**Who needs it**
- A rental firm hires out small automation cells for weeks or months. It needs a bench-mounted four-axis SCARA robot, with a suction tool, for picking, placing and showing parts to a camera.
- New operators crash it, and it moves between sites often.

**Work**
- Reach 400 mm; payload 3 kg, tool included.
- Works inward to 130 mm from the column's axis, over at least 230° of sweep.
- The suction tool picks parts up to 0.4 kg at any height from 30 to 150 mm above the table.
- Tool turns at least 300° each way, with a load inertia of 0.05 kg m².
- Speeds: arm joints 600°/s, lift 1,100 mm/s, tool 2,600°/s.
- Repeatability ±0.02 mm in the plane.

**Size and mass**
- The part that stands still within 180 x 230 mm in plan, without mating plugs.
- Nothing higher than 700 mm above the table in any pose.
- At most 25 kg complete.

**Must fit**
- Table: four M8 bolts on 132 x 94.5 mm.
- The firm's 1,000 VA controller: four 200 V servo outputs, resolver inputs, 24 V inputs and outputs.
- Ten user wires and three 4 mm air lines, carried to the outer arm.

**Hard use and safety**
- Running into any end of travel at full speed with rated load may cost a wearing part or a reset, no more.
- If power fails at standstill, the load drops 3 mm at most.
- Indoors, 5 to 40 °C; no grease may fall on the work.
- ISO 10218-1 and IEC 60204-1.

**Volume and maker**
- 1,500 a year.
- The maker machines, assembles and tests small robots. Its suppliers cover casting, forging, sheet metal, extrusion, moulding, gears, motor parts, harnesses, heat treatment and finishing.

---

**What 400 mm at full speed asks**

Both arm joints at 600°/s, or 10.5 rad/s, give the tip 10.5 x (0.400 + 0.175) = 6 m/s. With the arm stretched, 3 kg then pulls outward with 3 x (10.5² x 0.225 + 20.9² x 0.175) = 304 N, which bends the vertical shaft. The lift's peak thrust, which I set at 420 N, tilts the shoulder by 420 x 0.4 = 168 N m and the elbow by 74 N m.

I split the reach into 225 and 175 mm. Two equal links of 200 would work inward to 104 mm at a 150° fold, but would raise the payload's inertia about the elbow from 3 x 0.175² = 0.092 to 0.12 kg m². The unequal pair still comes in to 114 mm, so I take the lighter elbow.

**Two joints with little backlash**

A planetary gear with one arcminute of play would let the tip wander by 0.12 mm, six times the tolerance. The teeth of strain wave gears at 50 to 1 have practically none. The shoulder gets a size 20 gear and a 200 W motor, good for 22 N m rated and 56 N m peak. I estimate 1.0 kg m² about the shoulder with the arm stretched, so full speed takes about 0.19 s. The elbow gets a size 17 gear and a 100 W motor, 11 N m rated and 34 N m peak. Holding the outer arm against the shoulder's full speed asks an estimated 25 N m there, of which the payload is 3 x 10.5² x 0.225 x 0.175 = 13. The peak covers that; the rated torque does not, so it must stay brief.

Each output runs in one crossed roller bearing. They bear 276 and 176 N m of tilt against the 168 and 74. The payload's pull at the shaft's end, about 0.19 m below them, can add 304 x 0.19 = 58 N m, which they also bear. A threaded ring closes each split outer ring. Diamond-coated shims raise the friction where a few small screws hold the gear's cup, as plain steel faces could slip at the peak. O-rings and lip seals keep the grease in.

**Lifting and turning one shaft**

The shaft is a solid 13 mm ball spline. A flanged nut under a rotating sleeve turns it, and a second nut bonded above shares the tilt. A ball screw of 12 mm lead stands 32 mm beside it and lifts a carriage in which the shaft turns. The offset makes a couple of 420 x 0.032 = 13.4 N m, or about 137 MPa in the shaft's 10 mm neck. A separate rail would take that couple, but adds a part to align. The spline's nuts bear 100 N m of tilt, against 13.4 and the payload's 304 x 0.219 = 67. The neck's fatigue strength, with its thread and 1 mm root radius, must still be worked out.

A motor in line with the screw would add its 69 mm, brake included, to the cover's height and put its mass on top. I stand it beside the screw with a 1 to 1 belt. At 1,100 mm/s it turns at 5,500 rpm. Load and moving parts weigh about 35 N, against 140 N rated. The 0.32 N m brake holds 0.32 x 2π / 0.012 = 168 N.

The tool needs 11.5 to 1. In one belt stage, a 16-tooth pinion of 3 mm pitch would need a wheel of about 175 mm in an arm 84 mm wide. Two stages, 20 to 68 and 16 to 54 teeth, fit. They give 3.3 N m rated and 8 N m peak. At that peak the last belt pulls 8 / 0.0258 = 310 N, hence 15 mm of width. The motor hangs in a pod under the arm, and both belts are tensioned from below.

**Height over the table**

On its base alone, the suction pad would never rise above 72 mm. A separate 100 mm riser puts its range at 21 to 171 mm with a 150 mm stroke, and keeps the base casting low.

**Running into the ends**

The stretched arm brings about 55 J into the shoulder's stop. A cast dog under the first link meets a urethane block 48 mm long on the base. If that gives by 20 mm, the force is 2 x 55 / 0.02 = 5.5 kN. The elbow's 9 J squeeze a 20 mm block by 7.5 mm, at 2.4 kN. Solid stops would put the shock into the gear teeth. On the lift, urethane washers on two clamp collars end the stroke. In the worst runaway a collar may slip, and someone must then reset it and renew the washer.

**Castings, covers and steel**

Base and riser are sand-cast grey iron, stiff and well damped. Aluminium would be lighter, but the mass limit doesn't ask for it. The links are gravity die cast in A356. At 1,500 a year a permanent mould gives thinner and more even walls than sand, and the tool is simpler than for pressure casting. It asks for 2° of draft and a parting line 14 mm above the underside. The first link is cored from below, with ribs between its pockets. The second is a tub that holds the tool drive's two belts.

The tall cover, pod and elbow cap are moulded in flame-retardant ABS. Gear housings, flanges and shafts are turned steel. The lift's bracket, motor seat and carriage are milled aluminium, for true bores and faces. Motor housings are turned aluminium, which carries heat away. Flat plates are laser cut, so a change needs no tool. Gears, bearings, belts, spline, ball screw, brake, and the stators, magnet rotors and resolvers are bought. Building the motors myself lets the elbow's sink into the arm.

**Leads over the elbow**

Leads through the joints would need hollow gears and larger bearings. One 16 mm conduit arches from the base to the outer arm between two swivels. It carries nine leads and three air tubes, and a loop behind the base's panel takes up their twist. The tool's air hose ends on a ring that turns freely on the holder, so the tool doesn't wind it up.

**Putting it together**

Motors and gear units are built first. The base goes on the riser, then the shoulder unit, then the first link. The second link is filled on the bench and bolted on with six M4 screws from below. Harness and covers follow, then the base's two plates and the tool. For service, the shoulder motor's plugs are reached through the front window. The tall cover comes off with four screws.

**Against the brief**

- Reach, inner radius and sweep: met, at 400 mm, 114 mm and 264°. Tool turn: met, ±360°. Working height: met, 21 to 171 mm.
- Payload: to be tested. At the bottom of the stroke, with both arm joints at full speed, 304 N at the shaft's end bends it by 304 x 183.5³ / (3 x 210,000 x 1,402) = 2.1 mm. It springs back as the arm stops, but settling must be tested. If it takes too long, the shaft must be thicker.
- Speeds: to be tested for each axis alone, with motors at 5,000 to 5,500 rpm; the tool's is missed with the full load inertia, as the next point shows. Missed with the suction tool on: its settings, given below, hold the arm joints and the tool's turn to 150°/s, and at 5 m/s² the lift can't pass √(5 x 0.15) = 0.87 m/s within its stroke. Missed for both arm joints at once with 3 kg and the elbow bent square: the shoulder would need about 3 x 25 = 75 N m against its peak of 56, so whenever both turn with more than 1 kg, the settings I supply for the firm's controller hold each to 480°/s, which asks 75 x 0.8² = 48 N m with 3 kg. Up to 1 kg, full speed asks at most 3 x (12 + 13 / 3) = 49 N m. Will that do for the buyer? If not, the shoulder needs a larger gear and motor; at 75 x 10.5 = 790 W before losses, it must be checked that the 1,000 VA controller can feed them.
- Load inertia: 8 / 0.05 = 160 rad/s² at peak, so 0.28 s to full speed. That speed is missed with this load: speeding up and braking take 45.4² / 160 = 12.9 rad or 737°, against 720° of travel. The peak must rise to at least 8.2 N m, and the belts be checked for it. Through the belts the load is far heavier than the rotor; tuning is to be tested.
- Repeatability: to be tested, once the share of the play in the gears' Oldham hubs is worked out; if it is too much, they need solid hubs.
- Suction: a 17 mm pad at 0.8 bar pulls at most 18 N, against 4 N of weight. With both arm joints at full speed, a 0.4 kg part pulls sideways with 304 x 0.4 / 3 = 41 N and would fly off. With this tool on, the controller's settings hold the arm joints and the tool's turn to 150°/s and 500°/s², and the lift to 5 m/s², which costs cycle time; if that won't do for the buyer, the tool needs a larger pad. The part then pulls sideways with at most 0.4 x 8.2 = 3.3 N. Speeding upward it takes 0.4 x 14.8 = 6 N of the pad's 18, and at an assumed friction of 0.5 the other 12 hold 6 N sideways. Grip at speed is to be tested.
- Mass: met, 22.5 kg. Footprint: met, 152 x 198 mm.
- Height: 542 mm for the rigid parts. With the arm folded back I expect the conduit near 600 mm; to be tested.
- Table bolts and user wires: met. Controller connections: to be tested, as the clamp on the brake's coil puts 24 + 38 = 62 V on the controller's output at switch-off; if that isn't rated for it, a relay must switch the brake. Air lines: missed. The ports take 4 mm tube, but the tubes between them are 3 mm, so their flow is to be tested. They must be 4 mm all the way, which may ask for a wider conduit: with the leads they would fill its bore of 14 mm to 51% instead of 41, and under the deck the middle tube would have 12.8 mm for a bend of 13.2 mm radius. New places for tubes and leads in the conduit, the base's loop and the second link have to be worked out.
- Crashes: to be tested. I estimate 8.7 kN on the shoulder's bearing, which is rated 10.6. That is with the elbow still and the motor off; with both joints turning the arm carries more energy, a motor still at its peak adds up to 56 x 0.02 / 0.073 = 15 J, and the bearing may be overloaded. The load in that case must be worked out before release, as must the elbow's, now 6.5 kN of 8.36. If either passes its bearing's rating, that joint needs a stronger bearing in a wider housing; the shoulder's urethane block has hardly any room to grow.
- Power failure: the brake should shut in 20 ms; free fall in that time is 2 mm. To be tested, as it hangs on the brake's time. It sits on the motor, so a broken lift belt would still drop the load. The manual has that belt looked at on every return from hire and renewed each year, or at once if its teeth are worn, and has the load lowered or propped before anyone reaches under it.
- Grease: the gears are sealed, but the spline and the spindle's bearings look down on the work; to be tested over the 5 to 40 °C range, with seals and a wiper that the model doesn't specify yet.
- Heat: not shown. The lift's and the tool's motors sit inside closed plastic covers; their temperature at 40 °C must be worked out.
- Standards: to be tested. ISO 10218-1 also asks for a risk assessment, stopping distances and a way to move the axes without drive power; the lift's brake still needs a hand release. Base, panel, second link and motors have earth leads. The first link has none and holds no wiring; its bond through the joints must be measured.
- Volume: the processes suit 1,500 a year.
- Moves between sites: not shown. The arm joints have no brakes, so the model must get a lock for the road.

The model below has neither the 4 mm tubes all the way nor a stronger shoulder. Its release waits for the loads on the joints' bearings, the air tubes, the other open points above and the buyer's answer on speed; the speed caps must be in the controller before anyone runs the robot.

design.py (build123d, millimetres) builds the pieces and their assembly, and ends with product, the parts list, where each made piece names the folder of its shop programs. Its other words: bodies: what moves as one, the first standing still; joins: how the copies of a body hold; joints: a tree, each at 0 in the pose drawn; stops: copies that meet at the end of a range; couples: gears, screws, belts and cables; cables: drawn only; order: each copy with the way it comes from, and how far; show: about six seconds of the product at work; stands: false if it is held, hung or bolted down; mounted: what a wall, door or bench holds; yearly: how many are made in a year; spec: the ratings, loads, sizes and flows of such a product; drives: what moves each axis; tools: tool points with their payload; unit: two parts of one bought reducer or screw. Part 1 of 4:

FILE: design.py
"""Four-axis SCARA robot, reach 400, payload 3 kg, on its riser and with a suction tool."""
import functools
import math
from dataclasses import dataclass

from build123d import *


# Heights are above the table. Pieces of a link are measured from its own axis, with x toward the next one.
LINK_1, LINK_2, STROKE, OVERTRAVEL = 225, 175, 150, 1.5
SHOULDER_RANGE, ELBOW_RANGE, WRIST_RANGE = 132, 150, 360
SHOULDER_POSE, ELBOW_POSE, LIFT_POSE = 42, -110, 74  # from straight ahead, from stretched, below the top of the stroke
LIFT_UP, LIFT_DOWN = LIFT_POSE + OVERTRAVEL, STROKE - LIFT_POSE + OVERTRAVEL  # from there to the two dampers
FIT, SLIP, BOND, NIP, EDGE = 0.04, 0.02, 0.05, 0.1, 0.5  # play of a pilot and of a hub, gap for adhesive, gap under a bearing clamp, lead-in
REGISTER, GRIP = 0.01, 0.01  # play of the pilots that centre a strain wave gear; interference of a bearing in aluminium
DOWEL_ROOM = 0.5  # a dowel beside a first one or a pilot stands in a slot, this much longer toward that and away from it
PITCH = {2.5: 0.45, 3: 0.5, 4: 0.7, 5: 0.8, 6: 1, 8: 1.25}
CLEAR = {2.5: 2.9, 3: 3.4, 4: 4.5, 5: 5.5, 8: 9}
DOWN, UP = (0, 0, -1), (0, 0, 1)
ON_TOP = (Align.CENTER, Align.CENTER, Align.MIN)


def ring(pcd, count, start=0, at=(0, 0)):
    """Places on a bolt circle; count may be a list of angles."""
    angles = [start + 360 * k / count for k in range(count)] if isinstance(count, int) else count
    return [(at[0] + pcd / 2 * math.cos(math.radians(a)), at[1] + pcd / 2 * math.sin(math.radians(a))) for a in angles]


def heading(a, b):
    return math.degrees(math.atan2(b[1] - a[1], b[0] - a[0]))


def apex(a, from_a, b, from_b):
    """The place at these distances from a and b, left of the line from a to b."""
    base = math.dist(a, b)
    return ring(2 * from_a, 1, heading(a, b) + math.degrees(math.acos((from_a ** 2 + base ** 2 - from_b ** 2) / (2 * from_a * base))), a)[0]


def both_sides(*spots):
    return [(x, side * y) for x, y in spots for side in (1, -1)]


def level(spots, z):
    return [(x, y, z) for x, y in spots]


@dataclass
class Holes:
    """Like holes. kind: "drill", "flat" (a counterbore), "ream", "tap" or "sink" (for a countersunk head)."""
    name: str
    spots: list
    along: tuple
    d: float
    depth: float
    kind: str = "drill"
    through: bool = False
    fine: float = 0
    mouth: float = 0  # its chamfer

    @property
    def pitch(self):
        return self.fine or PITCH[self.d]

    @property
    def core(self):
        return round(self.d - self.pitch, 2)

    @property
    def core_depth(self):
        return self.depth + (0 if self.through else 2 * self.pitch)


def clearance(name, spots, along, screw, depth):
    return Holes(name, spots, along, CLEAR[screw], depth, through=True)


def tapped(name, spots, along, screw, depth, through=False, fine=0):
    return Holes(name, spots, along, screw, depth, "tap", through, fine)


@dataclass(frozen=True)
class Bearing:
    bore: float
    od: float
    width: float
    inner: float  # outside of the inner ring, or the rollers' circle


B688, B698, B6901, B6805 = Bearing(8, 16, 5, 10.6), Bearing(8, 19, 6, 11.5), Bearing(12, 24, 6, 15.8), Bearing(25, 37, 7, 28.8)
B708, B7900, B30_8 = Bearing(8, 22, 7, 12.4), Bearing(10, 22, 6, 13.6), Bearing(8, 22, 11, 12.4)  # in angular contact; the last has two rows
PROUD = 0.3  # stacked bearings stand proud of their bore, so that the retainer nips them


@dataclass(frozen=True)
class Key:
    """A parallel key DIN 6885 A."""
    wide: float
    long: float
    seat: float  # its depth in the shaft


KEY, SMALL_KEY, FLAT_DEEP = Key(3, 10, 1.8), Key(2, 8, 1.2), 0.5


@dataclass(frozen=True)
class Connector:
    """A socket on the side of a motor."""
    high: float
    wide: float
    angle: float
    stub: float


# Servo motors: the mounting face lies on z = 0 and the shaft points down
PILOT_HIGH, MOTOR_FLANGE, WAVE_HIGH, WAVE_FREE, BELL_SPIGOT, BELL_COLLAR = 3, 4, 0.9, 1.5, 7, 8
RESOLVER_OD, RESOLVER_GAP_D, RESOLVER_BORE, RESOLVER_LONG = 21, 11.6, 6, 7
LID_D, LID_T, BELL_SCREW_ANGLES = 24, 0.8, (-60, 120)  # the first screw holds the earth tag
POWER_SOCKET, RESOLVER_SOCKET = Connector(5, 13, -13, 2.6), Connector(4.5, 8, 20, 3)  # one row of four pins at 3 mm, on the housing; two rows of four at 1.5, on the bell
SOCKET_LONG, SOCKET_STUB, PLUG_LONG, TAG_T, TAG_REACH, MOTOR_THREAD = 8, 4, 7, 0.3, 8.75, 4.8
BRAKE_OD, BRAKE_LONG, BRAKE_PCD, BRAKE_HUB = 37, 16, 30, 10


@dataclass(frozen=True)
class Motor:
    od: float
    stator: float
    stator_bore: float
    stack: float
    end_turns: float
    rotor_bore: float
    bearing: Bearing
    front_bearing: Bearing
    pilot: float
    flange: float
    flats: float
    pcd: float
    angles: tuple

    @property
    def front(self):  # inner face of the front bearing
        return self.bearing.width - 1

    @property
    def stack_z(self):
        return self.front + 1 + self.end_turns

    @property
    def bell_z(self):
        return self.stack_z + self.stack + self.end_turns + 1

    @property
    def joint_z(self):  # where housing and bell meet
        return self.bell_z + BELL_SPIGOT + self.bearing.width - 5

    @property
    def length(self):
        return self.joint_z + BELL_COLLAR

    @property
    def resolver_z(self):
        return self.length - LID_T - RESOLVER_LONG

    @property
    def sockets(self):  # with their heights: at the rear end turns, and at the resolver
        return {POWER_SOCKET: self.bell_z - SOCKET_STUB / 2 - 0.2, RESOLVER_SOCKET: self.length - BELL_COLLAR / 2}


EVERY_30 = tuple(range(15, 360, 30))
MOTOR_100 = Motor(38, 35, 19, 25, 3.5, 10, B688, B698, 35, 49.8, 38.4, 44, (45, 135, 225, 315))
MOTOR_200 = Motor(55, 50, 28, 32, 4.5, 15, B6901, B6901, 50, 69.8, 0, 62, EVERY_30)

# Strain wave gears: the circular spline seats on z = 0, the motor is above, the output below
CLAMP_SUNK, CUP_WASHER_T, CUP_THREAD, OUTPUT_PILOT_HIGH, DOWEL, END_SCREW, END_WASHER_T = 2, 1.5, 7, 2.5, 3, 3, 0.8
RETAINER_T, RETAINER_NOSE, RETAINER_PITCH, PIN_HOLES = 5.8, 1.8, 0.75, (2, 3, 6)  # a threaded ring; diameter, depth and number of the holes for its spanner
SHIM, CLAMP_NIP = 0.15, 0.03  # friction shims carry the torque across the clamp ring, and from the elbow's flange into its link; the hub is faced to suit its bearing


@dataclass(frozen=True)
class Gear:
    size: int
    od: float  # circular spline: outside, width, bolt circle, angles of its screws
    wide: float
    pcd: float
    screws: tuple
    teeth_d: float
    cup_z: float  # flexspline: output face, boss, bore, bolt circle, screws
    boss: float
    boss_bore: float
    cup_pcd: float
    cup_screws: int
    hub: float  # wave generator: hub, which looks into the cup, its end, bore
    hub_z: float
    shaft: float
    adapter_t: float
    o_ring: tuple
    input_seal: tuple  # bore, outside, width
    bearing: Bearing
    clamp_t: float
    body: float  # housing: outside, neck (diameter, from), flange (diameter, lower and upper face), its screws
    neck: tuple
    flange: tuple
    mount: tuple
    output: float  # output flange: diameter, thickness, pilot, bolt circle, screws, thread depth
    output_t: float
    output_pilot: float
    output_pcd: float
    output_screws: int
    output_thread: float
    seal: tuple
    motor: Motor

    @property
    def clamp_z(self):  # upper face of the crossed roller bearing
        return self.cup_z - self.clamp_t

    @property
    def bearing_z(self):  # and its lower face
        return self.clamp_z - self.bearing.width

    @property
    def output_z(self):
        return self.bearing_z - self.output_t

    @property
    def retainer_z(self):
        return self.bearing_z - RETAINER_T

    @property
    def retainer(self):  # its thread
        return self.bearing.od + 2

    @property
    def stub_z(self):  # end of the output flange's hub
        return self.clamp_z - CLAMP_SUNK - SHIM - CLAMP_NIP

    @property
    def generator_z(self):  # upper face of the wave generator
        return self.wide - 0.3

    @property
    def motor_z(self):
        return self.wide + self.adapter_t

    @property
    def boss_z(self):  # inner face of the cup's boss
        return self.cup_z + round(0.084 * self.teeth_d, 1)

    @property
    def dowel(self):
        return ring(self.output_pcd, 1, 180 / self.output_screws)


# The bearings bear 276 and 176 N m of tilt; the lift's peak force asks 168 and 74
SHOULDER = Gear(size=20, od=70, wide=7.5, pcd=62, screws=EVERY_30, teeth_d=50.8, cup_z=-21.3, boss=32, boss_bore=16, cup_pcd=24, cup_screws=8,
                hub=20.9, hub_z=-4.7, shaft=9, adapter_t=8.5, o_ring=(53, 1.5), input_seal=(12, 19, 3), bearing=Bearing(40, 65, 10, 52), clamp_t=6,
                body=71, neck=(), flange=(86, -4.3, 14.2), mount=(79, 8, 4),
                output=50, output_t=17, output_pilot=20, output_pcd=38, output_screws=8, output_thread=10, seal=(50, 58, 4), motor=MOTOR_200)
ELBOW = Gear(size=17, od=60, wide=6.5, pcd=54, screws=tuple(a for a in EVERY_30 if a not in MOTOR_100.angles), teeth_d=43.18, cup_z=-21.4, boss=27.2, boss_bore=11, cup_pcd=19, cup_screws=6,
             hub=18.8, hub_z=-4.6, shaft=6, adapter_t=8, o_ring=(45, 1), input_seal=(8, 15, 3), bearing=Bearing(30, 55, 10, 42.1), clamp_t=3,
             body=61, neck=(63, -4.5), flange=(76, 12.5, 15.5), mount=(69.5, 12, 3),
             output=40, output_t=6.5, output_pilot=12, output_pcd=24, output_screws=6, output_thread=6, seal=(40, 47, 4), motor=MOTOR_100)


@dataclass(frozen=True)
class Stop:
    """A cast dog under the moving link meets a buffer on either flank of a cast lug."""
    angle: float  # of the joint, when they meet
    radii: tuple
    dog: float  # half its angle
    buffer: float  # its length
    high: float  # and its height
    back: float  # of the lug

    @property
    def flank(self):  # angle from the lug's middle to the face of a buffer
        return 180 - self.angle - self.dog

    def seat(self, r):
        a = math.radians(self.flank)
        return r * math.cos(a) + self.buffer * math.sin(a), r * math.sin(a) - self.buffer * math.cos(a)


# Hard stops for the rated load at full speed: 55 J squeeze the shoulder's buffer by 20 mm, at 5.5 kN, and 9 J the elbow's by 7.5, at 2.4 kN
# With the tilt these put 8.7 and 6.5 kN on the joints' bearings, which bear 10.6 and 8.36
SHOULDER_STOP, ELBOW_STOP = Stop(SHOULDER_RANGE + 1, (60, 86), 7, 48, 17, 98), Stop(ELBOW_RANGE + 1, (56, 74), 4.5, 20, 9, 77)
STOP_GAP = 1.5  # over a lug and under a dog
RUN_OUT = 2.5  # the chamfer on the edge that a lug rises from ends this far from it

# Riser and base
RISER_HIGH, RISER_TOP, RISER_TOP_HALF, RISER_HALF = 100, 12, 57, 44
RISER_FOOT, RISER_FOOT_HALF, TABLE_BOLT_X = 12, 76, 66
TABLE_SEAT, TABLE_SINK, TABLE_SINK_ANGLE, TABLE_SINK_Z = 15, 17, 118, 10.9  # spot faces for M8 to DIN 974, and the cone that breaks their mouths
RECESS_HALF, RECESS_Z, RISER_WEB = 31, (16, 85), 14
BASE_TOP, BASE_HALF, BASE_FRONT, BARREL_R, BASE_CORNER = 203, 42, -47, 46.5, 3
BASE_STEP, BASE_BACK, BOX_TOP = SHOULDER_STOP.back, 138, 188
FOOT_HALF, FOOT_T, FOOT_BACK, SPOT_FACE = 56, 11, 74, 2
BASE_BOLTS = [(side * 49.5, y) for y in (-37, 63) for side in (1, -1)]
BASE_DOWEL, BASE_DOWELS, DOWEL_SUNK = 6, [(side * 50, 13 + side * 30) for side in (1, -1)], 8
ROOM_HALF, ROOM_R, ROOM_Z, BASE_WALL = 29, 34, (110, 172), 12
WINDOW_HALF, BACK_WINDOW_HALF, WINDOW_Z = 26, 31, (114, 168)
FRONT_COVER_HALF, FRONT_COVER_Z, FRONT_COVER_T = 40.5, (101, 203), 1.5
FRONT_SCREWS = [(side * 35, z) for z in (109, 197) for side in (1, -1)]
PANEL_HALF, PANEL_Z, PANEL_T = 39, (103, 185), 2
PANEL_SCREWS = [(side * 33, z) for z in (108.5, 178) for side in (1, -1)]
PANEL_SOCKETS, PANEL_USER, PANEL_EARTH = [(-14.5, 150), (14.5, 150)], (-19, 126), (3, 133)
PANEL_PORTS = [(x, 122) for x in (-2, 10, 22)]
BASE_EARTH_Z, EARTH_RECESS = 177, (16, 4)  # behind the panel; diameter and depth
BASE_FITTING, SHOULDER_SENSOR = (0, BASE_STEP + 15), (0, 50)
BASE_RECESS_Z = BASE_TOP - SHOULDER.flange[2] + SHOULDER.flange[1]

# Links: cast beams with a parting line
DRAFT, SEAM_STEP, SEAM_UP, BEAM_EDGE = 2, 0.5, 14, 1.5
ARM1_Z, ARM1_TOP, ARM1_HALF, ARM1_HUB, ARM1_END, ARM1_CORNER = 226, 269, 35.5, 46, 263, 8
ARM1_WAIST, WAIST_X = 24, (126, 185)  # the pod stays clear while the elbow's buffer gives
PAD_X, PAD_HALF, PAD_TOP, PAD_BLEND = (148, 188), 24, 275, 3
SEAT_RAISED, ARM1_ROOF, ARM1_POCKETS, ARM1_POCKET_HALVES = 1.5, 258, ((42, 56), (89, 128), (136, 186)), (16.5, 16.5, 19)
SHOULDER_POCKET, ELBOW_POCKET, PAD_CORED = 75, 62.5, 6  # the roof follows the pad, so that the wall stays even
FLAG_RADII, FLAG_FROM, FLAG_T, FLAG_SCREWS = (38.5, 54), 44, 2, ring(84, (56, 112, 168))  # it covers the sensor on one side of straight ahead
SHOULDER_SEAT_Z = BASE_TOP + SHOULDER.flange[1]
SHOULDER_FACE_Z = SHOULDER_SEAT_Z - SHOULDER.output_z
ARM2_Z, ARM2_TOP, ARM2_HALF, ARM2_X, ARM2_CORNER = 287, 331, 41.5, (-42, 215), 12
ELBOW_SEAT_Z = ARM2_Z - ELBOW.flange[1]
ELBOW_FACE_Z = ELBOW_SEAT_Z + ELBOW.output_z - SHIM
BASE_LUG_TOP, ARM1_LUG_TOP, ARM2_DOG_Z = ARM1_Z - STOP_GAP, ARM2_Z - STOP_GAP, PAD_TOP + STOP_GAP
ELBOW_SENSOR = ring(sum(ELBOW_STOP.radii), 1, 26.5)[0]  # it sees the lug from 147 degrees on
TUB_FLOOR, TUB_PADS, TUB_BOSSES, TUB_HALF, TUB_X, TUB_END_R, ELBOW_BOSS = 295, 297, 298, 36.5, (20, 156), (32, 30), 80
SENSOR_GAP, SENSOR_LONG = {"steel": 1, "aluminium": 0.4}, {5: 18, 8: 30}

# Belts: pitch, width, belt teeth, teeth of the two pulleys
BELT_FORMS = {2: (0.376, 0.254, [(0.216, 0.706), (0.481, 0.471), (0.68, 0)]), 3: (0.799, 0.381, [(0.354, 1.148), (0.653, 0.944), (0.877, 0.553), (1.1, 0)])}  # back, land, half a tooth
GROOVES = {2: (0.75, 1.3, 1.12, 0.5), 3: (1.28, 2, 1.84, 0.88)}  # GT2 and GT3: depth, mouth, bottom, corner


@dataclass(frozen=True)
class Belt:
    pitch: int
    wide: float
    teeth: int
    first: int
    second: int

    @property
    def radii(self):
        return [n * self.pitch / (2 * math.pi) for n in (self.first, self.second)]

    @functools.cached_property
    def centres(self):
        (r1, r2), c = self.radii, self.pitch * self.teeth / 2
        for _ in range(30):
            a = math.asin((r1 - r2) / c)
            c = (self.pitch * self.teeth - r1 * (math.pi + 2 * a) - r2 * (math.pi - 2 * a)) / (2 * math.cos(a))
        return c

    @property
    def slope(self):
        return math.asin((self.radii[0] - self.radii[1]) / self.centres)

    @property
    def grooves(self):
        """Angle of one groove on each pulley, from the line between them."""
        top, run = math.pi / 2 - self.slope, self.centres * math.cos(self.slope)
        return math.degrees(top + self.pitch / 2 / self.radii[0]), math.degrees(top - (self.pitch / 2 - run) % self.pitch / self.radii[1])


# At the wrist's peak torque the two belts pull 109 and 310 N, at the lift's peak force the third 78 N
MOTOR_BELT, SPINDLE_BELT, LIFT_BELT = Belt(2, 9, 86, 20, 68), Belt(3, 15, 95, 16, 54), Belt(3, 6, 49, 24, 24)

# Wrist drive
QUILL = (LINK_2, 0)
COUNTER_Y = -11
COUNTER = (LINK_2 - math.sqrt(SPINDLE_BELT.centres ** 2 - COUNTER_Y ** 2), COUNTER_Y)
WRIST_MOTOR = (COUNTER[0] + math.sqrt(MOTOR_BELT.centres ** 2 - COUNTER_Y ** 2), 0)
PLATE_T, SLIDE = 4, 2  # motor plates, and their travel for tensioning
WRIST_PLATE_SCREWS, WRIST_PLATE_X, WRIST_EAR = both_sides((130.5, 26)), (102.5, 145.5), 6
WELL_X, WELL_HALF, WELL_NOTCH = (96, 146), 20.5, (95, 112, 6, 23.5)
MOTOR_BELT_Z, SPINDLE_BELT_Z, PULLEY_FLANGE, PULLEY_PLAY = 306.7, 321.3, 0.8, 0.3
COUNTER_OD, COUNTER_EARS, COUNTER_EAR_R, COUNTER_PAD, COUNTER_FLANGE, NUT_T = B708.od + 3, 34, 6, 296, 5, 4
COUNTER_SCREWS, COUNTER_BEARINGS_Z = ring(COUNTER_EARS, 2, 90, COUNTER), (292, 303)  # the lock nut stays within the link; the upper bearing lies inside the large pulley
COUNTER_FOOT, COUNTER_TOP = 290, COUNTER_BEARINGS_Z[1] + B708.width

# Spindle and quill
TIP_D, TIP_Z, TIP_RETAINER_T, TIP_FLANGE, TIP_GROOVE = 53, 271, 3, 4, (45, 3.5)
TIP_NECK, TIP_TOP, TIP_PCD, TIP_SCREWS, TIP_RETAINER_D, TIP_RETAINER_PCD, SPINDLE_SPACER = 40, 311.5, 45, 8, 50, 42, 25
SLEEVE_FLANGE_D, SLEEVE_FLANGE_Z = 32, (258, 266)
SLEEVE_BORE, SLEEVE_NECK, SLEEVE_TOP, SLEEVE_NUT_Z = 14, 20, 336, 330
SLEEVE_NUT_D, SLEEVE_NUT_T = 28, SLEEVE_TOP - SLEEVE_NUT_Z  # the nut ends flush with the sleeve, and the upper damper lands on both
SPLINE_NUT_D, SPLINE_NUT_Z, SPLINE_FLANGE_T, SPLINE_PCD, SPLINE_SCREWS = 21, 236, 4, 27, 6
SPLINE_NUT_LONG = 35
UPPER_NUT_Z = SPLINE_NUT_Z + SPLINE_NUT_LONG + EDGE
QUILL_D, BALL_TRACK = 13, 2
NECK_RADIUS, QUILL_RING_T = 1, 2.5  # a chamfered ring bridges the radius at the root of the quill's neck
COLLAR_D, COLLAR_T, DAMPER_D, DAMPER_T = 30, 8, 28, 4
LOWER_DAMPER_TOP, UPPER_DAMPER_Z = SPLINE_NUT_Z - LIFT_UP, SLEEVE_TOP + LIFT_DOWN
HOLDER_D, HOLDER_LONG, HOLDER_GRIP, HOLDER_NECK, HOLDER_NECK_LONG, PAD_D, PAD_LONG = 24, 24, 20, 13, 10, 17, 16
HOLDER_TOP = LOWER_DAMPER_TOP - DAMPER_T - COLLAR_T
QUILL_END, HOLDER_END = HOLDER_TOP - HOLDER_GRIP, HOLDER_TOP - HOLDER_LONG - HOLDER_NECK_LONG
TOOL_PORT_Z, TOOL_PORT_ANGLE, TOOL_THREAD = HOLDER_END + HOLDER_NECK_LONG / 2, 243, 3
HOLDER_STEM, TOOL_PORT_FLAT, PAD_WASHER_T = 8, 7.5, 1  # the neck is a ring that turns on a stem, over a washer, so that the hose stays behind when the tool turns
HOLDER_SLIT, HOLDER_SEAT, HOLDER_SCREW_Y = (1, 16), 3.5, 9  # width and depth of the slit; where the screws that draw it shut seat
HOLDER_SCREWS = [(side * HOLDER_SCREW_Y, HOLDER_TOP - down) for down in (5, 12) for side in (1, -1)]
HOLDER_SET_Z = QUILL_END + 7  # a set screw on the quill's flat clocks the holder

# Lift drive
# The screw stands as near to the quill as the collar and its own bearing allow, with its lock nut just over the spindle's pulley
LIFT_MOTOR, SCREW_OFFSET = (128, -15), 32
SCREW = apex(LIFT_MOTOR, LIFT_BELT.centres, QUILL, SCREW_OFFSET)
SCREW_D, SCREW_LEAD, SCREW_TOP, BALL_NUT_D, BALL_NUT_LONG, BALL_FLANGE = 10, 12, 533.5, 20, 24, (32, 21, 4)  # the flange's diameter, flats and thickness
BALL_NUT_SCREWS = ring(26, (30, 150, 210, 330))
BRACKET_T, BRACKET_X, BRACKET_HALF, BRACKET_NOSE, BRACKET_EAR = 12, (107.3, 154.5), 35.8, (167.5, 23), 163.5  # one corner is drawn out as a low ear, under the cover's ledge
BRACKET_SCREWS, BRACKET_DOWELS, BRACKET_SINK = [(112.2, 31), (117.5, -31), (158.5, 31), (151.5, -31)], both_sides((143.5, 31.5)), 5
BRACKET_SLOT_DEEP = 5  # for the second dowel
BRACKET_TOP, SCREW_BEARING_Z, SCREW_BOSS_D = ARM2_TOP + BRACKET_T, ARM2_TOP + NUT_T, 26
SCREW_BEARING_TOP = SCREW_BEARING_Z + B30_8.width
SCREW_BOSS_TOP, SCREW_RETAINER_T, SCREW_EARS = SCREW_BEARING_TOP + 1, 2, ring(28, 2, 20, SCREW)
LIFT_SEAT_T, LIFT_TUNNEL, LIFT_SEAT_SCREWS = 19, (28, 13.5), [(113, 12), (121, 12), (155.5, -12)]  # width and height of the belt's way
LIFT_SLOTS = [(x, y - SLIDE + EDGE) for x, y in LIFT_SEAT_SCREWS]  # most of their length is for slackening the belt
LIFT_BELT_Z, LIFT_HUB = SCREW_BOSS_TOP + EDGE + PULLEY_FLANGE + PULLEY_PLAY + LIFT_BELT.wide / 2, 16
HOME_MARK_PCD = 50
WRIST_SENSOR = ring(HOME_MARK_PCD, 1, -119, QUILL)[0]
CARRIAGE_T, CARRIAGE_R, CARRIAGE_HALF, CARRIAGE_SEAT, CARRIAGE_STEP = 22, 13.5, 11.5, 10, 14.5  # the ball nut seats above its underside, behind a step
NECK_Z = UPPER_DAMPER_Z + DAMPER_T + COLLAR_T
CARRIAGE_Z = NECK_Z + QUILL_RING_T

# Covers
WALL, COVER_DRAFT, COVER_TOP, COVER_X, COVER_HALF, COVER_EDGE = 2.5, 0.7, 542, (104, 207), 39, 3.2
STEP_X, STEP_EDGE, LEDGE_Z, LEDGE_SWEEP = (149, 147), 7, (337, 348.5), 14
NOSE_R, NOSE_HALF, NOSE_TOP, NOSE_SLOPE, NOSE_EDGE = (29.5, 18), (36.2, 34), 539, 6, 6
COVER_FRONT_SCREWS, COVER_TAB_SCREWS, TAB_T, TAB_WIDE = both_sides((194, 31.8)), both_sides((100, 35.5)), 4, 7
POD_X, POD_HALF, POD_Z, POD_CORNER, POD_WALL = (95.4, 147.6), 23, 241, 18, 2
POD_BLEND = POD_WALL / 2  # of its inside corners
POD_WAIST, POD_TAIL_HALF, POD_TAIL_CORNER = 120, 13, 14  # its tail tapers, to clear the first link when the elbow is folded
POD_RIM_X, POD_RIM_HALF, POD_RIM_Z, POD_SCREWS = (94, 148), 34, 277, both_sides((102, 27.5), (143, 29.5))
CAP_D, CAP_TOP, CAP_WALL, CAP_FLANGE, CAP_FLANGE_T = 55, 344.5, 2, 60, 2.5
CAP_SCREWS, CLINCH = ring(67, 2, -30), (4.2, 0.9, 6.3, 1.5)  # self-clinching nut M3: shank and body
DECK_T, DECK_X, DECK_HALF, DECK_SCREWS = 2, (-39, 103.5), 39, both_sides((-20, 32), (38, 35.5), (68, 35.5))
DECK_TOP = ARM2_TOP + DECK_T
ARM_FITTING, FITTING_THREAD, FITTING_HIGH, CONDUIT_D = (54, 0), 20, 33, 16
AIR_PORTS, PORT_THREAD, PORT_HIGH, PORT_BODY, AIR_TUBE = [(77.5, y) for y in (23, 0, -23)], 8, 6, (9, 16), 4
INNER_TUBE = 3  # from the panel to the deck, with a bore of 2
USER_SOCKET, ARM_EARTH = (57, -25), (45, 25)  # the socket stands behind the conduit's fitting
CLIP_AT, CLIP_BORE, CLIP_T, CLIP_WIDE, CLIP_REACH = (78, 21), 9, 1.2, 10, 8.5  # keeps the leads off the pulleys
CLIP_SCREW = (CLIP_AT[0], CLIP_AT[1] + CLIP_REACH)
TIE_Z, TIE_ANGLE, TIE_ASIDE = (375, 382), 95, -120  # they hold the leads on the lift motor, clear of the carriage; the wrist sensor's comes up aside
BOARD_AT, BOARD_SIZE, BOARD_T, BOARD_SPACER, BOARD_HOLES = (43.5, -18.5), (38, 24), 1.6, 5, [(-15, -8), (15, 8)]
BOARD_SCREWS = [(BOARD_AT[0] + x, BOARD_AT[1] + y) for x, y in BOARD_HOLES]
BOARD_PLUGS = {"harness": (-5, 8, 6), "brake": (11.5, -8, 2), "elbow sensor": (-1, -8, 3), "wrist sensor": (11.5, -0.5, 3)}  # x, y, pins


# ---------------------------------------------------------------- features that many pieces share

def turned(*corners):
    """A body of revolution from the corners of its half section: diameter, height, and a chamfer where there is one."""
    with BuildPart() as body:
        with BuildSketch(Plane.XZ) as half:
            Polygon(*[(d / 2, z) for d, z, *_ in corners], align=None)
            for d, z, *size in corners:
                if size:
                    chamfer(half.vertices().sort_by_distance((d / 2, z, 0))[0], size[0])
        revolve(axis=Axis.Z)
    return body.part


def tube(od, bore, low, high, edge=0):
    size = (edge,) if edge else ()
    return turned((bore, low), (od, low, *size), (od, high, *size), (bore, high))


def drill(*sets):
    """Cuts sets of holes into the part that is being built."""
    for h in sets:
        with Locations(*[Plane(at, z_dir=h.along).location for at in h.spots]):
            Cylinder(h.d / 2, h.depth, align=ON_TOP, mode=Mode.SUBTRACT)
            if h.kind == "tap" and not h.through:
                Cylinder(h.core / 2, h.core_depth, align=ON_TOP, mode=Mode.SUBTRACT)
            if h.kind == "sink":
                Cone(h.d, h.d / 2, h.d / 2, align=ON_TOP, mode=Mode.SUBTRACT)
            if h.mouth:
                Cone(h.d / 2 + h.mouth, h.d / 2, h.mouth, align=ON_TOP, mode=Mode.SUBTRACT)


def radial(name, r, angle, z, screw, depth, kind="drill", through=False, fine=0):
    (x, y), = ring(2, 1, angle)
    return Holes(name, [(r * x, r * y, z)], (-x, -y, 0), screw, depth, kind, through, fine)


def cut_flat(d, low, high):
    """The flat for a set screw, on the +x side of a shaft."""
    with Locations((d - FLAT_DEEP, 0, low)):
        Box(d, d, high - low, align=ON_TOP, mode=Mode.SUBTRACT)


def cut_keyway(key, bore, low, high):
    with Locations((0, 0, low)):
        Box(key.wide, bore / 2 + key.wide - key.seat + 0.2, high - low, align=(Align.CENTER, Align.MIN, Align.MIN), mode=Mode.SUBTRACT)


def rounded(x, y, r):
    """A rounded rectangle between two x and two y; one number is a half width."""
    x, y = [v if isinstance(v, tuple) else (-v, v) for v in (x, y)]
    with BuildSketch() as plan:
        with Locations((sum(x) / 2, sum(y) / 2)):
            RectangleRounded(x[1] - x[0], y[1] - y[0], r)
    return plan.sketch


def discs(spots, d):
    with BuildSketch() as plan:
        with Locations(*spots):
            Circle(d / 2)
    return plan.sketch


def slots(spots, wide, turn=0):
    with BuildSketch() as plan:
        with Locations(*spots):
            SlotCenterToCenter(2 * SLIDE, wide, rotation=turn)
    return plan.sketch


def dowel_slot(dowels, d):
    """The first dowel, or a pilot, places a piece; the dowel in this slot only keeps it from turning."""
    with BuildSketch() as plan:
        with Locations(dowels[1]):
            SlotCenterToCenter(2 * DOWEL_ROOM, d + SLIP, rotation=heading(*dowels))
    return plan.sketch


def outline_at(part, z):
    """The outer edge of the level face at this height."""
    return part.faces().filter_by(Plane.XY).filter_by_position(Axis.Z, z - 0.01, z + 0.01).sort_by(SortBy.AREA)[-1].outer_wire()


def taut(*rounds):
    """The plan that a band encloses round circles (centre, radius), which are given counter-clockwise."""
    spans = list(zip(rounds, rounds[1:] + rounds[:1]))
    normals = [heading(a, b) - math.degrees(math.acos((r - s) / math.dist(a, b))) for (a, r), (b, s) in spans]
    with BuildSketch() as plan:
        with BuildLine():
            for ((a, r), (b, s)), before, normal in zip(spans, normals[-1:] + normals, normals):
                CenterArc(a, r, before, (normal - before) % 360)
                Line(*ring(2 * r, 1, normal, a), *ring(2 * s, 1, normal, b))
        make_face()
    return plan.sketch


def lozenge(at, r, ears, ear_r):
    """A flange with two ears."""
    return taut((ears[0], ear_r), (at, r), (ears[1], ear_r), (at, r))


def drafted(plan, start, end, angle):
    """The plan at the height start, drawn in by the draft angle toward the height end."""
    with BuildPart() as body:
        extrude(Pos(0, 0, start) * plan, abs(end - start), dir=(0, 0, end - start))
        draft([f for f in body.faces() if abs(f.normal_at().Z) < 0.5], Plane((0, 0, start), z_dir=(0, 0, end - start)), angle)
    return body.part


def pocket(plan, mouth, floor, corner=3):
    with BuildPart() as hollow:
        add(drafted(plan, mouth, floor, DRAFT))
        fillet(hollow.edges().group_by(Axis.Z)[-1 if floor > mouth else 0], corner)
    return hollow.part


def plate(plan, thickness, holes=()):
    with BuildPart() as body:
        extrude(plan, thickness, dir=UP)
        drill(*holes)
    return body.part


def lug_plan(stop):
    """Round its joint's axis, with x through its middle."""
    side = [stop.seat(r) for r in stop.radii]
    side.append((stop.back, side[1][1]))
    with BuildSketch() as plan:
        Polygon(*[(x, -y) for x, y in side], *side[::-1], align=None)
        chamfer(plan.vertices().group_by(Axis.X)[-1], EDGE)
    return plan.sketch


def run_out(stop, z):
    """The stretch of edge behind a lug that keeps its corner."""
    _, half = stop.seat(stop.radii[1])
    with BuildPart(mode=Mode.PRIVATE) as corner:
        with Locations((stop.back, 0, z)):
            Box(EDGE, 2 * (half + RUN_OUT), EDGE, align=(Align.MAX, Align.CENTER, Align.MAX))
    return corner.part


def island(plan, foot, top, stock=0, edge=0):
    """A pad or lug that is milled all round; as cast it has stock and draft."""
    way = math.copysign(1, top - foot)
    if stock:
        return drafted(offset(plan, stock + EDGE, mode=Mode.PRIVATE), foot, top + way * stock, DRAFT)
    with BuildPart(mode=Mode.PRIVATE) as body:
        extrude(Pos(0, 0, foot) * plan, abs(top - foot), dir=(0, 0, way))
        if edge:
            chamfer(outline_at(body, top).edges(), edge)
    return body.part


def dog_plan(stop):
    side = [ring(2 * r, 1, stop.dog)[0] for r in stop.radii]
    with BuildSketch() as plan:
        Polygon(*[(x, -y) for x, y in side], *side[::-1], align=None)
        fillet(plan.vertices(), 2)
    return plan.sketch


def buffer_seats(stop, lug, top):
    """Where the two buffers stand, level with the lug's top and with z along them."""
    x, y = stop.seat(sum(stop.radii) / 2)
    return [lug * Pos(x, side * y, top - stop.high / 2) * Rot(0, 0, side * stop.flank) * Rot(-90 * side, 0, 0) for side in (1, -1)]


# ---------------------------------------------------------------- riser and base

RISER_Y = (BASE_FRONT - FRONT_COVER_T, FOOT_BACK)
RISER_MID = sum(RISER_Y) / 2
TABLE_BOLTS = [(side * TABLE_BOLT_X, y) for y in (RISER_Y[0] + 14, RISER_Y[1] - 14) for side in (1, -1)]
RISER_HOLES = [Holes("spot faces", level(TABLE_BOLTS, RISER_FOOT), DOWN, TABLE_SEAT, 3, "flat"),
               clearance("table bolts", level(TABLE_BOLTS, RISER_FOOT - 3), DOWN, 8, RISER_FOOT - 3),
               tapped("base bolts", level(BASE_BOLTS, RISER_HIGH), DOWN, 8, RISER_TOP, True),
               Holes("dowels", level(BASE_DOWELS, RISER_HIGH), DOWN, BASE_DOWEL - SLIP / 2, DOWEL_SUNK, "ream")]  # blind, so that a dowel can't drop


def riser_casting(stock=0):
    """An H between two plates, drawn from the middle to front and back."""
    top, under = RISER_HIGH + stock, RISER_HIGH - RISER_TOP
    side = [(RISER_FOOT_HALF, -stock), (RISER_FOOT_HALF, RISER_FOOT), (RISER_HALF, RISER_FOOT), (RISER_HALF, under), (RISER_TOP_HALF, under), (RISER_TOP_HALF, top)]
    with BuildSketch() as section:
        Polygon(*side, *[(-x, z) for x, z in side[::-1]], align=None)
        fillet([v for v in section.vertices() if abs(abs(v.X) - RISER_HALF) < 0.1], 3)
    reach = RISER_Y[1] - RISER_MID
    with BuildPart() as riser:
        with Locations(Plane.XZ.offset(-RISER_MID)):
            for way in (1, -1):
                add(drafted(section.sketch, 0, way * reach, 1))
                add(pocket(rounded(RECESS_HALF, RECESS_Z, 7), way * reach, way * RISER_WEB / 2), mode=Mode.SUBTRACT)
    return riser.part


RISER_STOCK, TABLE_SINK_SLOPE = 3, 1 / math.tan(math.radians(TABLE_SINK_ANGLE / 2))


def faced_riser():
    with BuildPart() as riser:
        add(riser_casting(RISER_STOCK))
        split(bisect_by=Plane.XY, keep=Keep.TOP)
        split(bisect_by=Plane.XY.offset(RISER_HIGH), keep=Keep.BOTTOM)
    return riser.part


def make_riser():
    with BuildPart() as riser:
        add(faced_riser())
        chamfer(outline_at(riser, 0).edges() + outline_at(riser, RISER_HIGH).edges(), EDGE)
        drill(*RISER_HOLES)
        with Locations(*level(TABLE_BOLTS, TABLE_SINK_Z)):
            Cone(TABLE_SEAT / 2, TABLE_SINK / 2, (TABLE_SINK - TABLE_SEAT) / 2 * TABLE_SINK_SLOPE, align=ON_TOP, mode=Mode.SUBTRACT)
    return riser.part


FOOT_TOP = RISER_HIGH + FOOT_T
SHOULDER_MOUNT = ring(*SHOULDER.mount[:2], 22.5)
BASE_TOP_HOLES = [Holes("spot faces", level(BASE_BOLTS, FOOT_TOP + SPOT_FACE), DOWN, 14, 2 * SPOT_FACE, "flat"),
                  tapped("gear housing", level(SHOULDER_MOUNT, BASE_RECESS_Z), DOWN, 4, 8),
                  Holes("sensor lead", level([SHOULDER_SENSOR], BASE_TOP), DOWN, 7, BASE_TOP - ROOM_Z[1], through=True),
                  tapped("sensor", level([SHOULDER_SENSOR], BASE_TOP), DOWN, 8, 15, fine=1),
                  tapped("conduit fitting", level([BASE_FITTING], BOX_TOP), DOWN, FITTING_THREAD, BOX_TOP - ROOM_Z[1], True, 1.5)]
BASE_LUG = Rot(0, 0, 90)
BASE_FOOT_HOLES = [clearance("base bolts", level(BASE_BOLTS, RISER_HIGH), UP, 8, FOOT_T), Holes("dowel", level(BASE_DOWELS[:1], RISER_HIGH), UP, BASE_DOWEL, FOOT_T, "ream", True)]
BASE_FRONT_HOLES = [tapped("front cover", [(x, BASE_FRONT, z) for x, z in FRONT_SCREWS], (0, 1, 0), 4, 10)]
BASE_BACK_HOLES = [tapped("connector panel", [(x, BASE_BACK, z) for x, z in PANEL_SCREWS], (0, -1, 0), 4, 10),
                   Holes("earth recess", [(0, BASE_BACK, BASE_EARTH_Z - 4)], (0, -1, 0), *EARTH_RECESS, "flat"),
                   tapped("earth", [(0, BASE_BACK - EARTH_RECESS[1], BASE_EARTH_Z)], (0, -1, 0), 3, 7)]


def base_outside(stock=0):
    with BuildPart() as body:
        with BuildSketch(Plane.XY.offset(RISER_HIGH - stock)) as column:
            add(rounded(BASE_HALF, (BASE_FRONT, BASE_BACK), BASE_CORNER))
            Circle(BARREL_R)
            fillet([v for v in column.vertices() if abs(v.Y) < BARREL_R / 2], 30)
        extrude(amount=BASE_TOP - RISER_HIGH + 2 * stock)
        with Locations((0, BASE_STEP + stock, BOX_TOP + stock)):  # the step down to the cable box
            Box(2 * FOOT_HALF, BASE_BACK, BASE_TOP, align=(Align.CENTER, Align.MIN, Align.MIN), mode=Mode.SUBTRACT)
        with BuildSketch(Plane.YZ):  # foot, drawn in toward both sides
            Polygon((BASE_FRONT + 1, RISER_HIGH - stock), (FOOT_BACK, RISER_HIGH - stock), (FOOT_BACK, FOOT_TOP + 1), (BASE_FRONT + 1, FOOT_TOP + 1), align=None)
        foot = extrude(amount=FOOT_HALF, mode=Mode.PRIVATE)
        with BuildPart(mode=Mode.PRIVATE) as wing:
            add(foot)
            draft(wing.faces().filter_by(Axis.Y) + [wing.faces().sort_by(Axis.Z)[-1]], Plane.YZ, 1.2)
            fillet(wing.faces().sort_by(Axis.X)[-1].edges().sort_by(SortBy.LENGTH)[:2], 4)
            mirror(about=Plane.YZ)
        add(wing.part)
        fillet([e for e in body.edges() if FOOT_TOP < e.center().Z < FOOT_TOP + 0.3 and e.bounding_box().size.Y > 1 and abs(e.center().X) < BARREL_R + 0.1], 2)
    return body.part


def base_room(prints=0):
    """The hollow of the base with its two windows."""
    with BuildPart() as room:
        with BuildSketch(Plane.XY.offset(ROOM_Z[0])) as plan:
            add(rounded(ROOM_HALF, (BASE_FRONT + BASE_WALL - 1, BASE_BACK - BASE_WALL), 6))
            Circle(ROOM_R)
            fillet([v for v in plan.vertices() if abs(v.Y) < 20], 10)
        extrude(amount=ROOM_Z[1] - ROOM_Z[0])
        fillet(room.edges().group_by(Axis.Z)[0], 4)
        with BuildSketch(Plane.XZ.offset(prints - BASE_FRONT)):
            add(rounded(WINDOW_HALF, WINDOW_Z, 4))
        extrude(amount=BASE_FRONT - prints)
        with BuildSketch(Plane.XZ.offset(-BASE_BACK - prints)):
            add(rounded(BACK_WINDOW_HALF, WINDOW_Z, 4))
        extrude(amount=BASE_WALL + prints + 8)
    return room.part


MOTOR_WAY = SHOULDER.od + 1


def make_base():
    with BuildPart() as base:
        add(base_outside())
        step = [e for e in base.edges().filter_by(Axis.Z) if abs(e.center().Y - BASE_STEP) < 0.01]
        cable_box = [e for e in outline_at(base, BOX_TOP).edges() if e.center().Y > BASE_STEP + EDGE]
        chamfer([*step, *cable_box, *outline_at(base, RISER_HIGH).edges(), *outline_at(base, BASE_TOP).edges()], EDGE)  # the milled edges
        add(BASE_LUG * run_out(SHOULDER_STOP, BASE_TOP))
        add(island(BASE_LUG * lug_plan(SHOULDER_STOP), BASE_TOP, BASE_LUG_TOP, edge=EDGE))
        add(base_room(), mode=Mode.SUBTRACT)
        add(turned((0, ROOM_Z[1]), (MOTOR_WAY, ROOM_Z[1]), (MOTOR_WAY, BASE_RECESS_Z), (SHOULDER.flange[0], BASE_RECESS_Z), (SHOULDER.flange[0], BASE_TOP - EDGE),
                   (SHOULDER.flange[0] + 2 * EDGE, BASE_TOP), (0, BASE_TOP)), mode=Mode.SUBTRACT)
        drill(*BASE_TOP_HOLES, *BASE_FOOT_HOLES, *BASE_FRONT_HOLES, *BASE_BACK_HOLES)
        extrude(Pos(0, 0, RISER_HIGH) * dowel_slot(BASE_DOWELS, BASE_DOWEL), FOOT_T + 1, dir=UP, mode=Mode.SUBTRACT)
    return base.part


def front_cover_plan():
    with BuildSketch() as plan:
        add(rounded(FRONT_COVER_HALF, FRONT_COVER_Z, 3))
        add(discs(FRONT_SCREWS, CLEAR[4]), mode=Mode.SUBTRACT)
    return plan.sketch


def make_front_cover():
    return plate(front_cover_plan(), FRONT_COVER_T)


PANEL_HOLES = [Holes("earth stud", level([PANEL_EARTH], PANEL_T), DOWN, 3, PANEL_T, through=True)]


def connector_panel_plan():
    with BuildSketch() as plan:
        add(rounded(PANEL_HALF, PANEL_Z, 3))
        for spots, d in ((PANEL_SCREWS, CLEAR[4]), (PANEL_SOCKETS, 20.3), ([PANEL_USER], 12.3), (PANEL_PORTS, PORT_THREAD + 0.3)):
            add(discs(spots, d), mode=Mode.SUBTRACT)
    return plan.sketch


def make_connector_panel():
    return plate(connector_panel_plan(), PANEL_T, PANEL_HOLES)


# ---------------------------------------------------------------- links

def beam_plan(x, half, bulges, corner):
    """A long plan with bowed ends and round corners."""
    (back, front), (b0, b1) = x, bulges
    with BuildSketch() as plan:
        with BuildLine():
            Line((back + b0, -half), (front - b1, -half))
            ThreePointArc((front - b1, -half), (front, 0), (front - b1, half))
            Line((front - b1, half), (back + b0, half))
            if b0:
                ThreePointArc((back + b0, half), (back, 0), (back + b0, -half))
            else:
                Line((back, half), (back, -half))
        make_face()
        fillet(plan.vertices(), corner)
    return plan.sketch


def beam(plan, low, high):
    """Two drafted halves; the lower one stands a little proud at the parting line."""
    with BuildPart() as body:
        add(drafted(plan(0), low + SEAM_UP, high, DRAFT))
        add(drafted(plan(SEAM_STEP), low + SEAM_UP, low, DRAFT))
        fillet(body.edges().group_by(Axis.Z)[-1] + body.edges().group_by(Axis.Z)[0], BEAM_EDGE)
    return body.part


def first_link_plan(proud):
    end = ARM1_END + proud
    side = [(x, y + proud) for x, y in ((0, ARM1_WAIST), (WAIST_X[0], ARM1_WAIST), (WAIST_X[1], ARM1_HALF), (end - 3, ARM1_HALF))]
    with BuildSketch() as plan:
        with BuildLine():
            flanks = Polyline(*side[::-1], *[(x, -y) for x, y in side])
            ThreePointArc(flanks @ 1, (end, 0), flanks @ 0)
        make_face()
        Circle(ARM1_HUB + proud)
        for low, high, r in ((20, ARM1_HUB, 60 - proud), (WAIST_X[0] - 1, WAIST_X[0] + 1, 120 - proud), (WAIST_X[1] - 1, WAIST_X[1] + 1, 120 + proud), (LINK_1, end, ARM1_CORNER + proud)):
            fillet([v for v in plan.vertices() if low < v.X < high], r)
    return plan.sketch


def with_stock(body, stock, *ends):
    """Machining stock on a beam's top (1) or underside (-1)."""
    for way in ends if stock else ():
        face = body.faces().sort_by(Axis.Z)[-1 if way > 0 else 0]
        z = face.center().Z
        add(drafted(Pos(0, 0, -z) * face, z, z + way * stock, 3))


ELBOW_AT = (LINK_1, 0)
ARM1_LUG = Pos(*ELBOW_AT) * Rot(0, 0, 180)
SHOULDER_LINK_SCREWS, ELBOW_LINK_SCREWS = ring(SHOULDER.output_pcd, SHOULDER.output_screws), ring(ELBOW.output_pcd, ELBOW.output_screws, at=ELBOW_AT)
SHOULDER_SINK, ELBOW_SINK, WASHER_T = 4.5, 1.5, 0.8
SHOULDER_LOCATORS = [(0, 0), *[(x, -y) for x, y in SHOULDER.dowel]]  # the output flange's pilot and its dowel
ELBOW_LOCATORS = [ELBOW_AT, *[(x + LINK_1, y) for x, y in ELBOW.dowel]]
SHOULDER_SLOT_DEEP = 5  # for the dowel
ARM1_TOP_HOLES = [Holes("counterbores", level(SHOULDER_LINK_SCREWS, ARM1_TOP), DOWN, 8, SHOULDER_SINK, "flat", mouth=0.3),
                  clearance("shoulder screws", level(SHOULDER_LINK_SCREWS, ARM1_TOP - SHOULDER_SINK), DOWN, 4, ARM1_TOP - SHOULDER_SINK - SHOULDER_FACE_Z)]
ARM1_UNDER_HOLES = [Holes("seat for the washers", level([ELBOW_AT], ARM1_Z), UP, ELBOW.output_pcd + 11, ELBOW_SINK, "flat", mouth=0.3),
                    clearance("elbow screws", level(ELBOW_LINK_SCREWS, ARM1_Z + ELBOW_SINK), UP, 4, ELBOW_FACE_Z - ARM1_Z - ELBOW_SINK),
                    tapped("home flag", level(FLAG_SCREWS, ARM1_Z), UP, 3, 7.5)]
ARM1_END_HOLES = [tapped("user holes", [(ARM1_END, -14, z) for z in (ARM1_Z + 5, ARM1_TOP - 5)], (-1, 0, 0), 3, 5)]


def pad_plan():
    return rounded(PAD_X, PAD_HALF, 8)

def first_link_casting(stock=0):
    with BuildPart() as link:
        add(beam(first_link_plan, ARM1_Z, ARM1_TOP))
        with_stock(link, stock, 1)
        add(island(pad_plan(), ARM1_TOP, PAD_TOP, stock, EDGE))
        if not stock:
            fillet([e for e in link.edges() if abs(e.center().Z - ARM1_TOP) < 0.01 and pad_plan().distance_to((e.center().X, e.center().Y, 0)) < 0.01], PAD_BLEND)
            add(ARM1_LUG * run_out(ELBOW_STOP, PAD_TOP))
        add(island(ARM1_LUG * lug_plan(ELBOW_STOP), ARM1_TOP, ARM1_LUG_TOP, stock, EDGE))
        add(drafted(dog_plan(SHOULDER_STOP), ARM1_Z, BASE_TOP + STOP_GAP, DRAFT))
        fillet([e for e in link.edges() if abs(e.center().Z - ARM1_Z) < 0.01 and abs(e.center().Y) < ARM1_POCKET_HALVES[0] and ARM1_HUB < e.center().X < ARM1_POCKETS[1][0]], 1.5)
        add(pocket(discs([(0, 0)], SHOULDER_POCKET), ARM1_Z, SHOULDER_FACE_Z + SEAT_RAISED), mode=Mode.SUBTRACT)
        if stock:
            add(pocket(discs([ELBOW_AT], ELBOW_POCKET - 2 * stock), ARM1_TOP + stock, ELBOW_FACE_Z + stock), mode=Mode.SUBTRACT)
        for x, half in zip(ARM1_POCKETS, ARM1_POCKET_HALVES):  # ribs stand between them, and the first bears the dog
            add(pocket(rounded(x, half, 5), ARM1_Z, ARM1_ROOF), mode=Mode.SUBTRACT)
        add(pocket(rounded((PAD_X[0] - 1, PAD_X[1] - 8), PAD_HALF - 10, 6), ARM1_ROOF, ARM1_ROOF + PAD_CORED), mode=Mode.SUBTRACT)
        add(drafted(discs([(0, 0)], SHOULDER.output + 3), SHOULDER_FACE_Z + SEAT_RAISED, SHOULDER_FACE_Z - stock, 10))
    return link.part


def seat_bore(at, d, low, high, mouth):
    """A through bore with a lead-in at the end where the pilot enters."""
    inside = mouth + EDGE * (1 if mouth == low else -1)
    with Locations((*at, 0)):
        add(turned((0, mouth), (d + 2 * EDGE, mouth), (d, inside), (d, low + high - mouth), (0, low + high - mouth)), mode=Mode.SUBTRACT)


def make_first_link():
    with BuildPart() as link:
        add(first_link_casting())
        seat_bore((0, 0), SHOULDER.output_pilot, SHOULDER_FACE_Z, ARM1_TOP, SHOULDER_FACE_Z)
        chamfer([e for e in link.edges().filter_by(GeomType.CIRCLE) if e.arc_center == Vector(0, 0, ARM1_TOP) and e.radius < SHOULDER.output_pilot], EDGE)
        seat_bore(ELBOW_AT, ELBOW_POCKET, ELBOW_FACE_Z, ARM1_TOP, ARM1_TOP)
        seat_bore(ELBOW_AT, ELBOW.output_pilot, ARM1_Z, ELBOW_FACE_Z, ELBOW_FACE_Z)
        drill(*ARM1_TOP_HOLES, *ARM1_UNDER_HOLES, *ARM1_END_HOLES)
        extrude(Pos(0, 0, SHOULDER_FACE_Z) * dowel_slot(SHOULDER_LOCATORS, DOWEL), SHOULDER_SLOT_DEEP, dir=UP, mode=Mode.SUBTRACT)
        extrude(Pos(0, 0, ARM1_Z) * dowel_slot(ELBOW_LOCATORS, DOWEL), ELBOW_FACE_Z - ARM1_Z, dir=UP, mode=Mode.SUBTRACT)
    return link.part


def home_flag_plan():
    inner, outer = FLAG_RADII
    with BuildSketch() as plan:
        Circle(outer)
        Circle(inner, mode=Mode.SUBTRACT)
        Polygon((0, 0), *ring(4 * outer, (FLAG_FROM, 90 + FLAG_FROM / 2, 180)), align=None, mode=Mode.INTERSECT)
        add(discs(FLAG_SCREWS, CLEAR[3]), mode=Mode.SUBTRACT)
    return plan.sketch


def make_home_flag():
    return plate(home_flag_plan(), FLAG_T)


def second_link_plan(proud):
    return beam_plan((ARM2_X[0] - proud, ARM2_X[1] + proud), ARM2_HALF + proud, (3, 5), ARM2_CORNER + proud)


def tub_plan():
    with BuildSketch() as plan:
        add(rounded(TUB_X, TUB_HALF, 6))
        for x, r in zip((LINK_2 / 4, 3 * LINK_2 / 4), TUB_END_R):
            with Locations((x, 0)):
                SlotCenterToCenter(LINK_2 / 2, 2 * r)
        fillet([v for v in plan.vertices() if round(abs(v.Y), 2) in TUB_END_R and 1 < v.X < LINK_2 - 1], 0.4)
    return plan.sketch


def well_plan():
    """The opening for the wrist motor, its leads and the countershaft's cartridge."""
    with BuildSketch() as plan:
        add(rounded(WELL_X, WELL_HALF, 5))
        add(rounded(WELL_NOTCH[:2], WELL_NOTCH[2:], 5))
        add(slots([(COUNTER[0] + EDGE, COUNTER[1])], COUNTER_OD + EDGE))
    return plan.sketch


FLOOR_T, PAD_T = TUB_FLOOR - ARM2_Z, TUB_PADS - ARM2_Z
ELBOW_MOUNT, TIP_MOUNT = ring(*ELBOW.mount[:2], 0), ring(TIP_PCD, TIP_SCREWS, 22.5)
ELBOW_RECESS_Z, ELBOW_WAY = ELBOW_SEAT_Z + ELBOW.flange[2], ELBOW.od + 1
ARM2_TOP_HOLES = [tapped("deck and cover", level(DECK_SCREWS + COVER_TAB_SCREWS + COVER_FRONT_SCREWS, ARM2_TOP), DOWN, 3, 8),
                  tapped("lift bracket", level(BRACKET_SCREWS, ARM2_TOP), DOWN, 4, 10), Holes("bracket dowels", level(BRACKET_DOWELS, ARM2_TOP), DOWN, DOWEL - SLIP, 5, "ream"),
                  Holes("room for the cap's nut", level(CAP_SCREWS[1:], ARM2_TOP), DOWN, 9, 2.5, "flat"), tapped("board", level(BOARD_SCREWS, TUB_BOSSES), DOWN, 3, 6.2)]
ARM2_UNDER_HOLES = [tapped("gear housing", level(ELBOW_MOUNT, ELBOW_RECESS_Z), UP, 3, 5.8),
                    tapped("spindle and pod", level([(x + LINK_2, y) for x, y in TIP_MOUNT] + POD_SCREWS[2:], ARM2_Z), UP, 3, 7.5),
                    tapped("pod, earth and clip", level(POD_SCREWS[:2] + [ARM_EARTH, CLIP_SCREW], ARM2_Z), UP, 3, PAD_T, True),
                    tapped("sensor", level([ELBOW_SENSOR], ARM2_Z), UP, 5, FLOOR_T, True, 0.5)]
ARM2_END_HOLES = [tapped("user holes", [(ARM2_X[1] - 1.5, y, z) for y in (27, -27) for z in (ARM2_Z + 4.5, ARM2_TOP - 4.5)], (-1, 0, 0), 3, 7)]
TENSION_SLOTS = COUNTER_SCREWS + WRIST_PLATE_SCREWS  # both belts are tensioned from below
FLOOR_PADS = {(11, TUB_PADS): [((x - 2, y), (x + 2, y)) for x, y in WRIST_PLATE_SCREWS], (15, COUNTER_PAD): [ring(COUNTER_EARS - 2, 2, 90, COUNTER)],
              (9, TUB_PADS): [(at, at) for at in (ARM_EARTH, CLIP_SCREW)], (9, TUB_BOSSES): [(at, at) for at in BOARD_SCREWS]}  # width and height: the two ends of each
PILLAR_R = 4.2
PILLARS = [*[(x, x, y) for x, y in BRACKET_SCREWS[:2] + DECK_SCREWS[2:] + COVER_TAB_SCREWS],
           *[(dowel, max(x, TUB_X[1]), y) for (dowel, _), (x, y) in zip(BRACKET_DOWELS, BRACKET_SCREWS[2:])]]  # from x, to x, y


def second_link_casting(stock=0):
    top = ARM2_TOP + stock
    with BuildPart() as link:
        add(beam(second_link_plan, ARM2_Z, ARM2_TOP))
        with_stock(link, stock, 1, -1)
        if stock:
            add(extrude(Pos(0, 0, ARM2_TOP) * tub_plan(), stock, dir=UP, mode=Mode.PRIVATE), mode=Mode.SUBTRACT)
        add(pocket(tub_plan(), ARM2_TOP, TUB_FLOOR, 1.5), mode=Mode.SUBTRACT)
        add(island(dog_plan(ELBOW_STOP), ARM2_Z, ARM2_DOG_Z, stock))
        for first, last, y in PILLARS:  # they grow out of the side walls
            span = sorted((y - math.copysign(PILLAR_R, y), math.copysign(TUB_HALF + 3.5, y)))
            add(drafted(rounded((first - PILLAR_R, last + PILLAR_R), tuple(span), 3.5), TUB_FLOOR - 1, top, 1.4))
        for (wide, high), pads in FLOOR_PADS.items():
            for a, b in pads:
                with BuildSketch() as pad:
                    if a == b:
                        add(discs([a], wide))
                    else:
                        SlotCenterPoint(((a[0] + b[0]) / 2, (a[1] + b[1]) / 2), b, wide)
                add(drafted(pad.sketch, TUB_FLOOR, high + stock, 3))
        for at, d in (((0, 0), ELBOW_BOSS), (QUILL, TIP_D)):  # bosses for the two screw circles
            add(drafted(discs([at], d), TUB_FLOOR, TUB_BOSSES, 3))
    return link.part


def make_second_link():
    with BuildPart() as link:
        add(second_link_casting())
        seat_bore((0, 0), ELBOW.flange[0], ARM2_Z, ELBOW_RECESS_Z, ARM2_Z)
        extrude(Pos(0, 0, ARM2_Z) * discs([(0, 0)], ELBOW_WAY), TUB_BOSSES - ARM2_Z, dir=UP, mode=Mode.SUBTRACT)
        seat_bore(QUILL, TIP_NECK, ARM2_Z, TUB_BOSSES, ARM2_Z)
        for opening in (well_plan(), slots(TENSION_SLOTS, CLEAR[4])):
            extrude(Pos(0, 0, ARM2_Z) * opening, PAD_T, dir=UP, mode=Mode.SUBTRACT)
        drill(*ARM2_TOP_HOLES, *ARM2_UNDER_HOLES, *ARM2_END_HOLES)
    return link.part


# ---------------------------------------------------------------- servo motors

def motor_flange_plan(m):
    with BuildSketch() as plan:
        Circle(m.flange / 2)
        if m.flats:
            Rectangle(m.flats, m.flats, mode=Mode.INTERSECT)
    return plan.sketch


def motor_housing_holes(m):
    wall = (m.od - m.stator) / 2
    return [clearance("flange screws", level(ring(m.pcd, m.angles), 0), UP, 3, MOTOR_FLANGE),
            radial("power socket", m.od / 2, POWER_SOCKET.angle, m.sockets[POWER_SOCKET], SOCKET_STUB, wall + 0.5, through=True),
            *[radial("bell screw", m.od / 2, a, m.bell_z + BELL_SPIGOT / 2, CLEAR[2.5], wall + 0.5, through=True) for a in BELL_SCREW_ANGLES]]
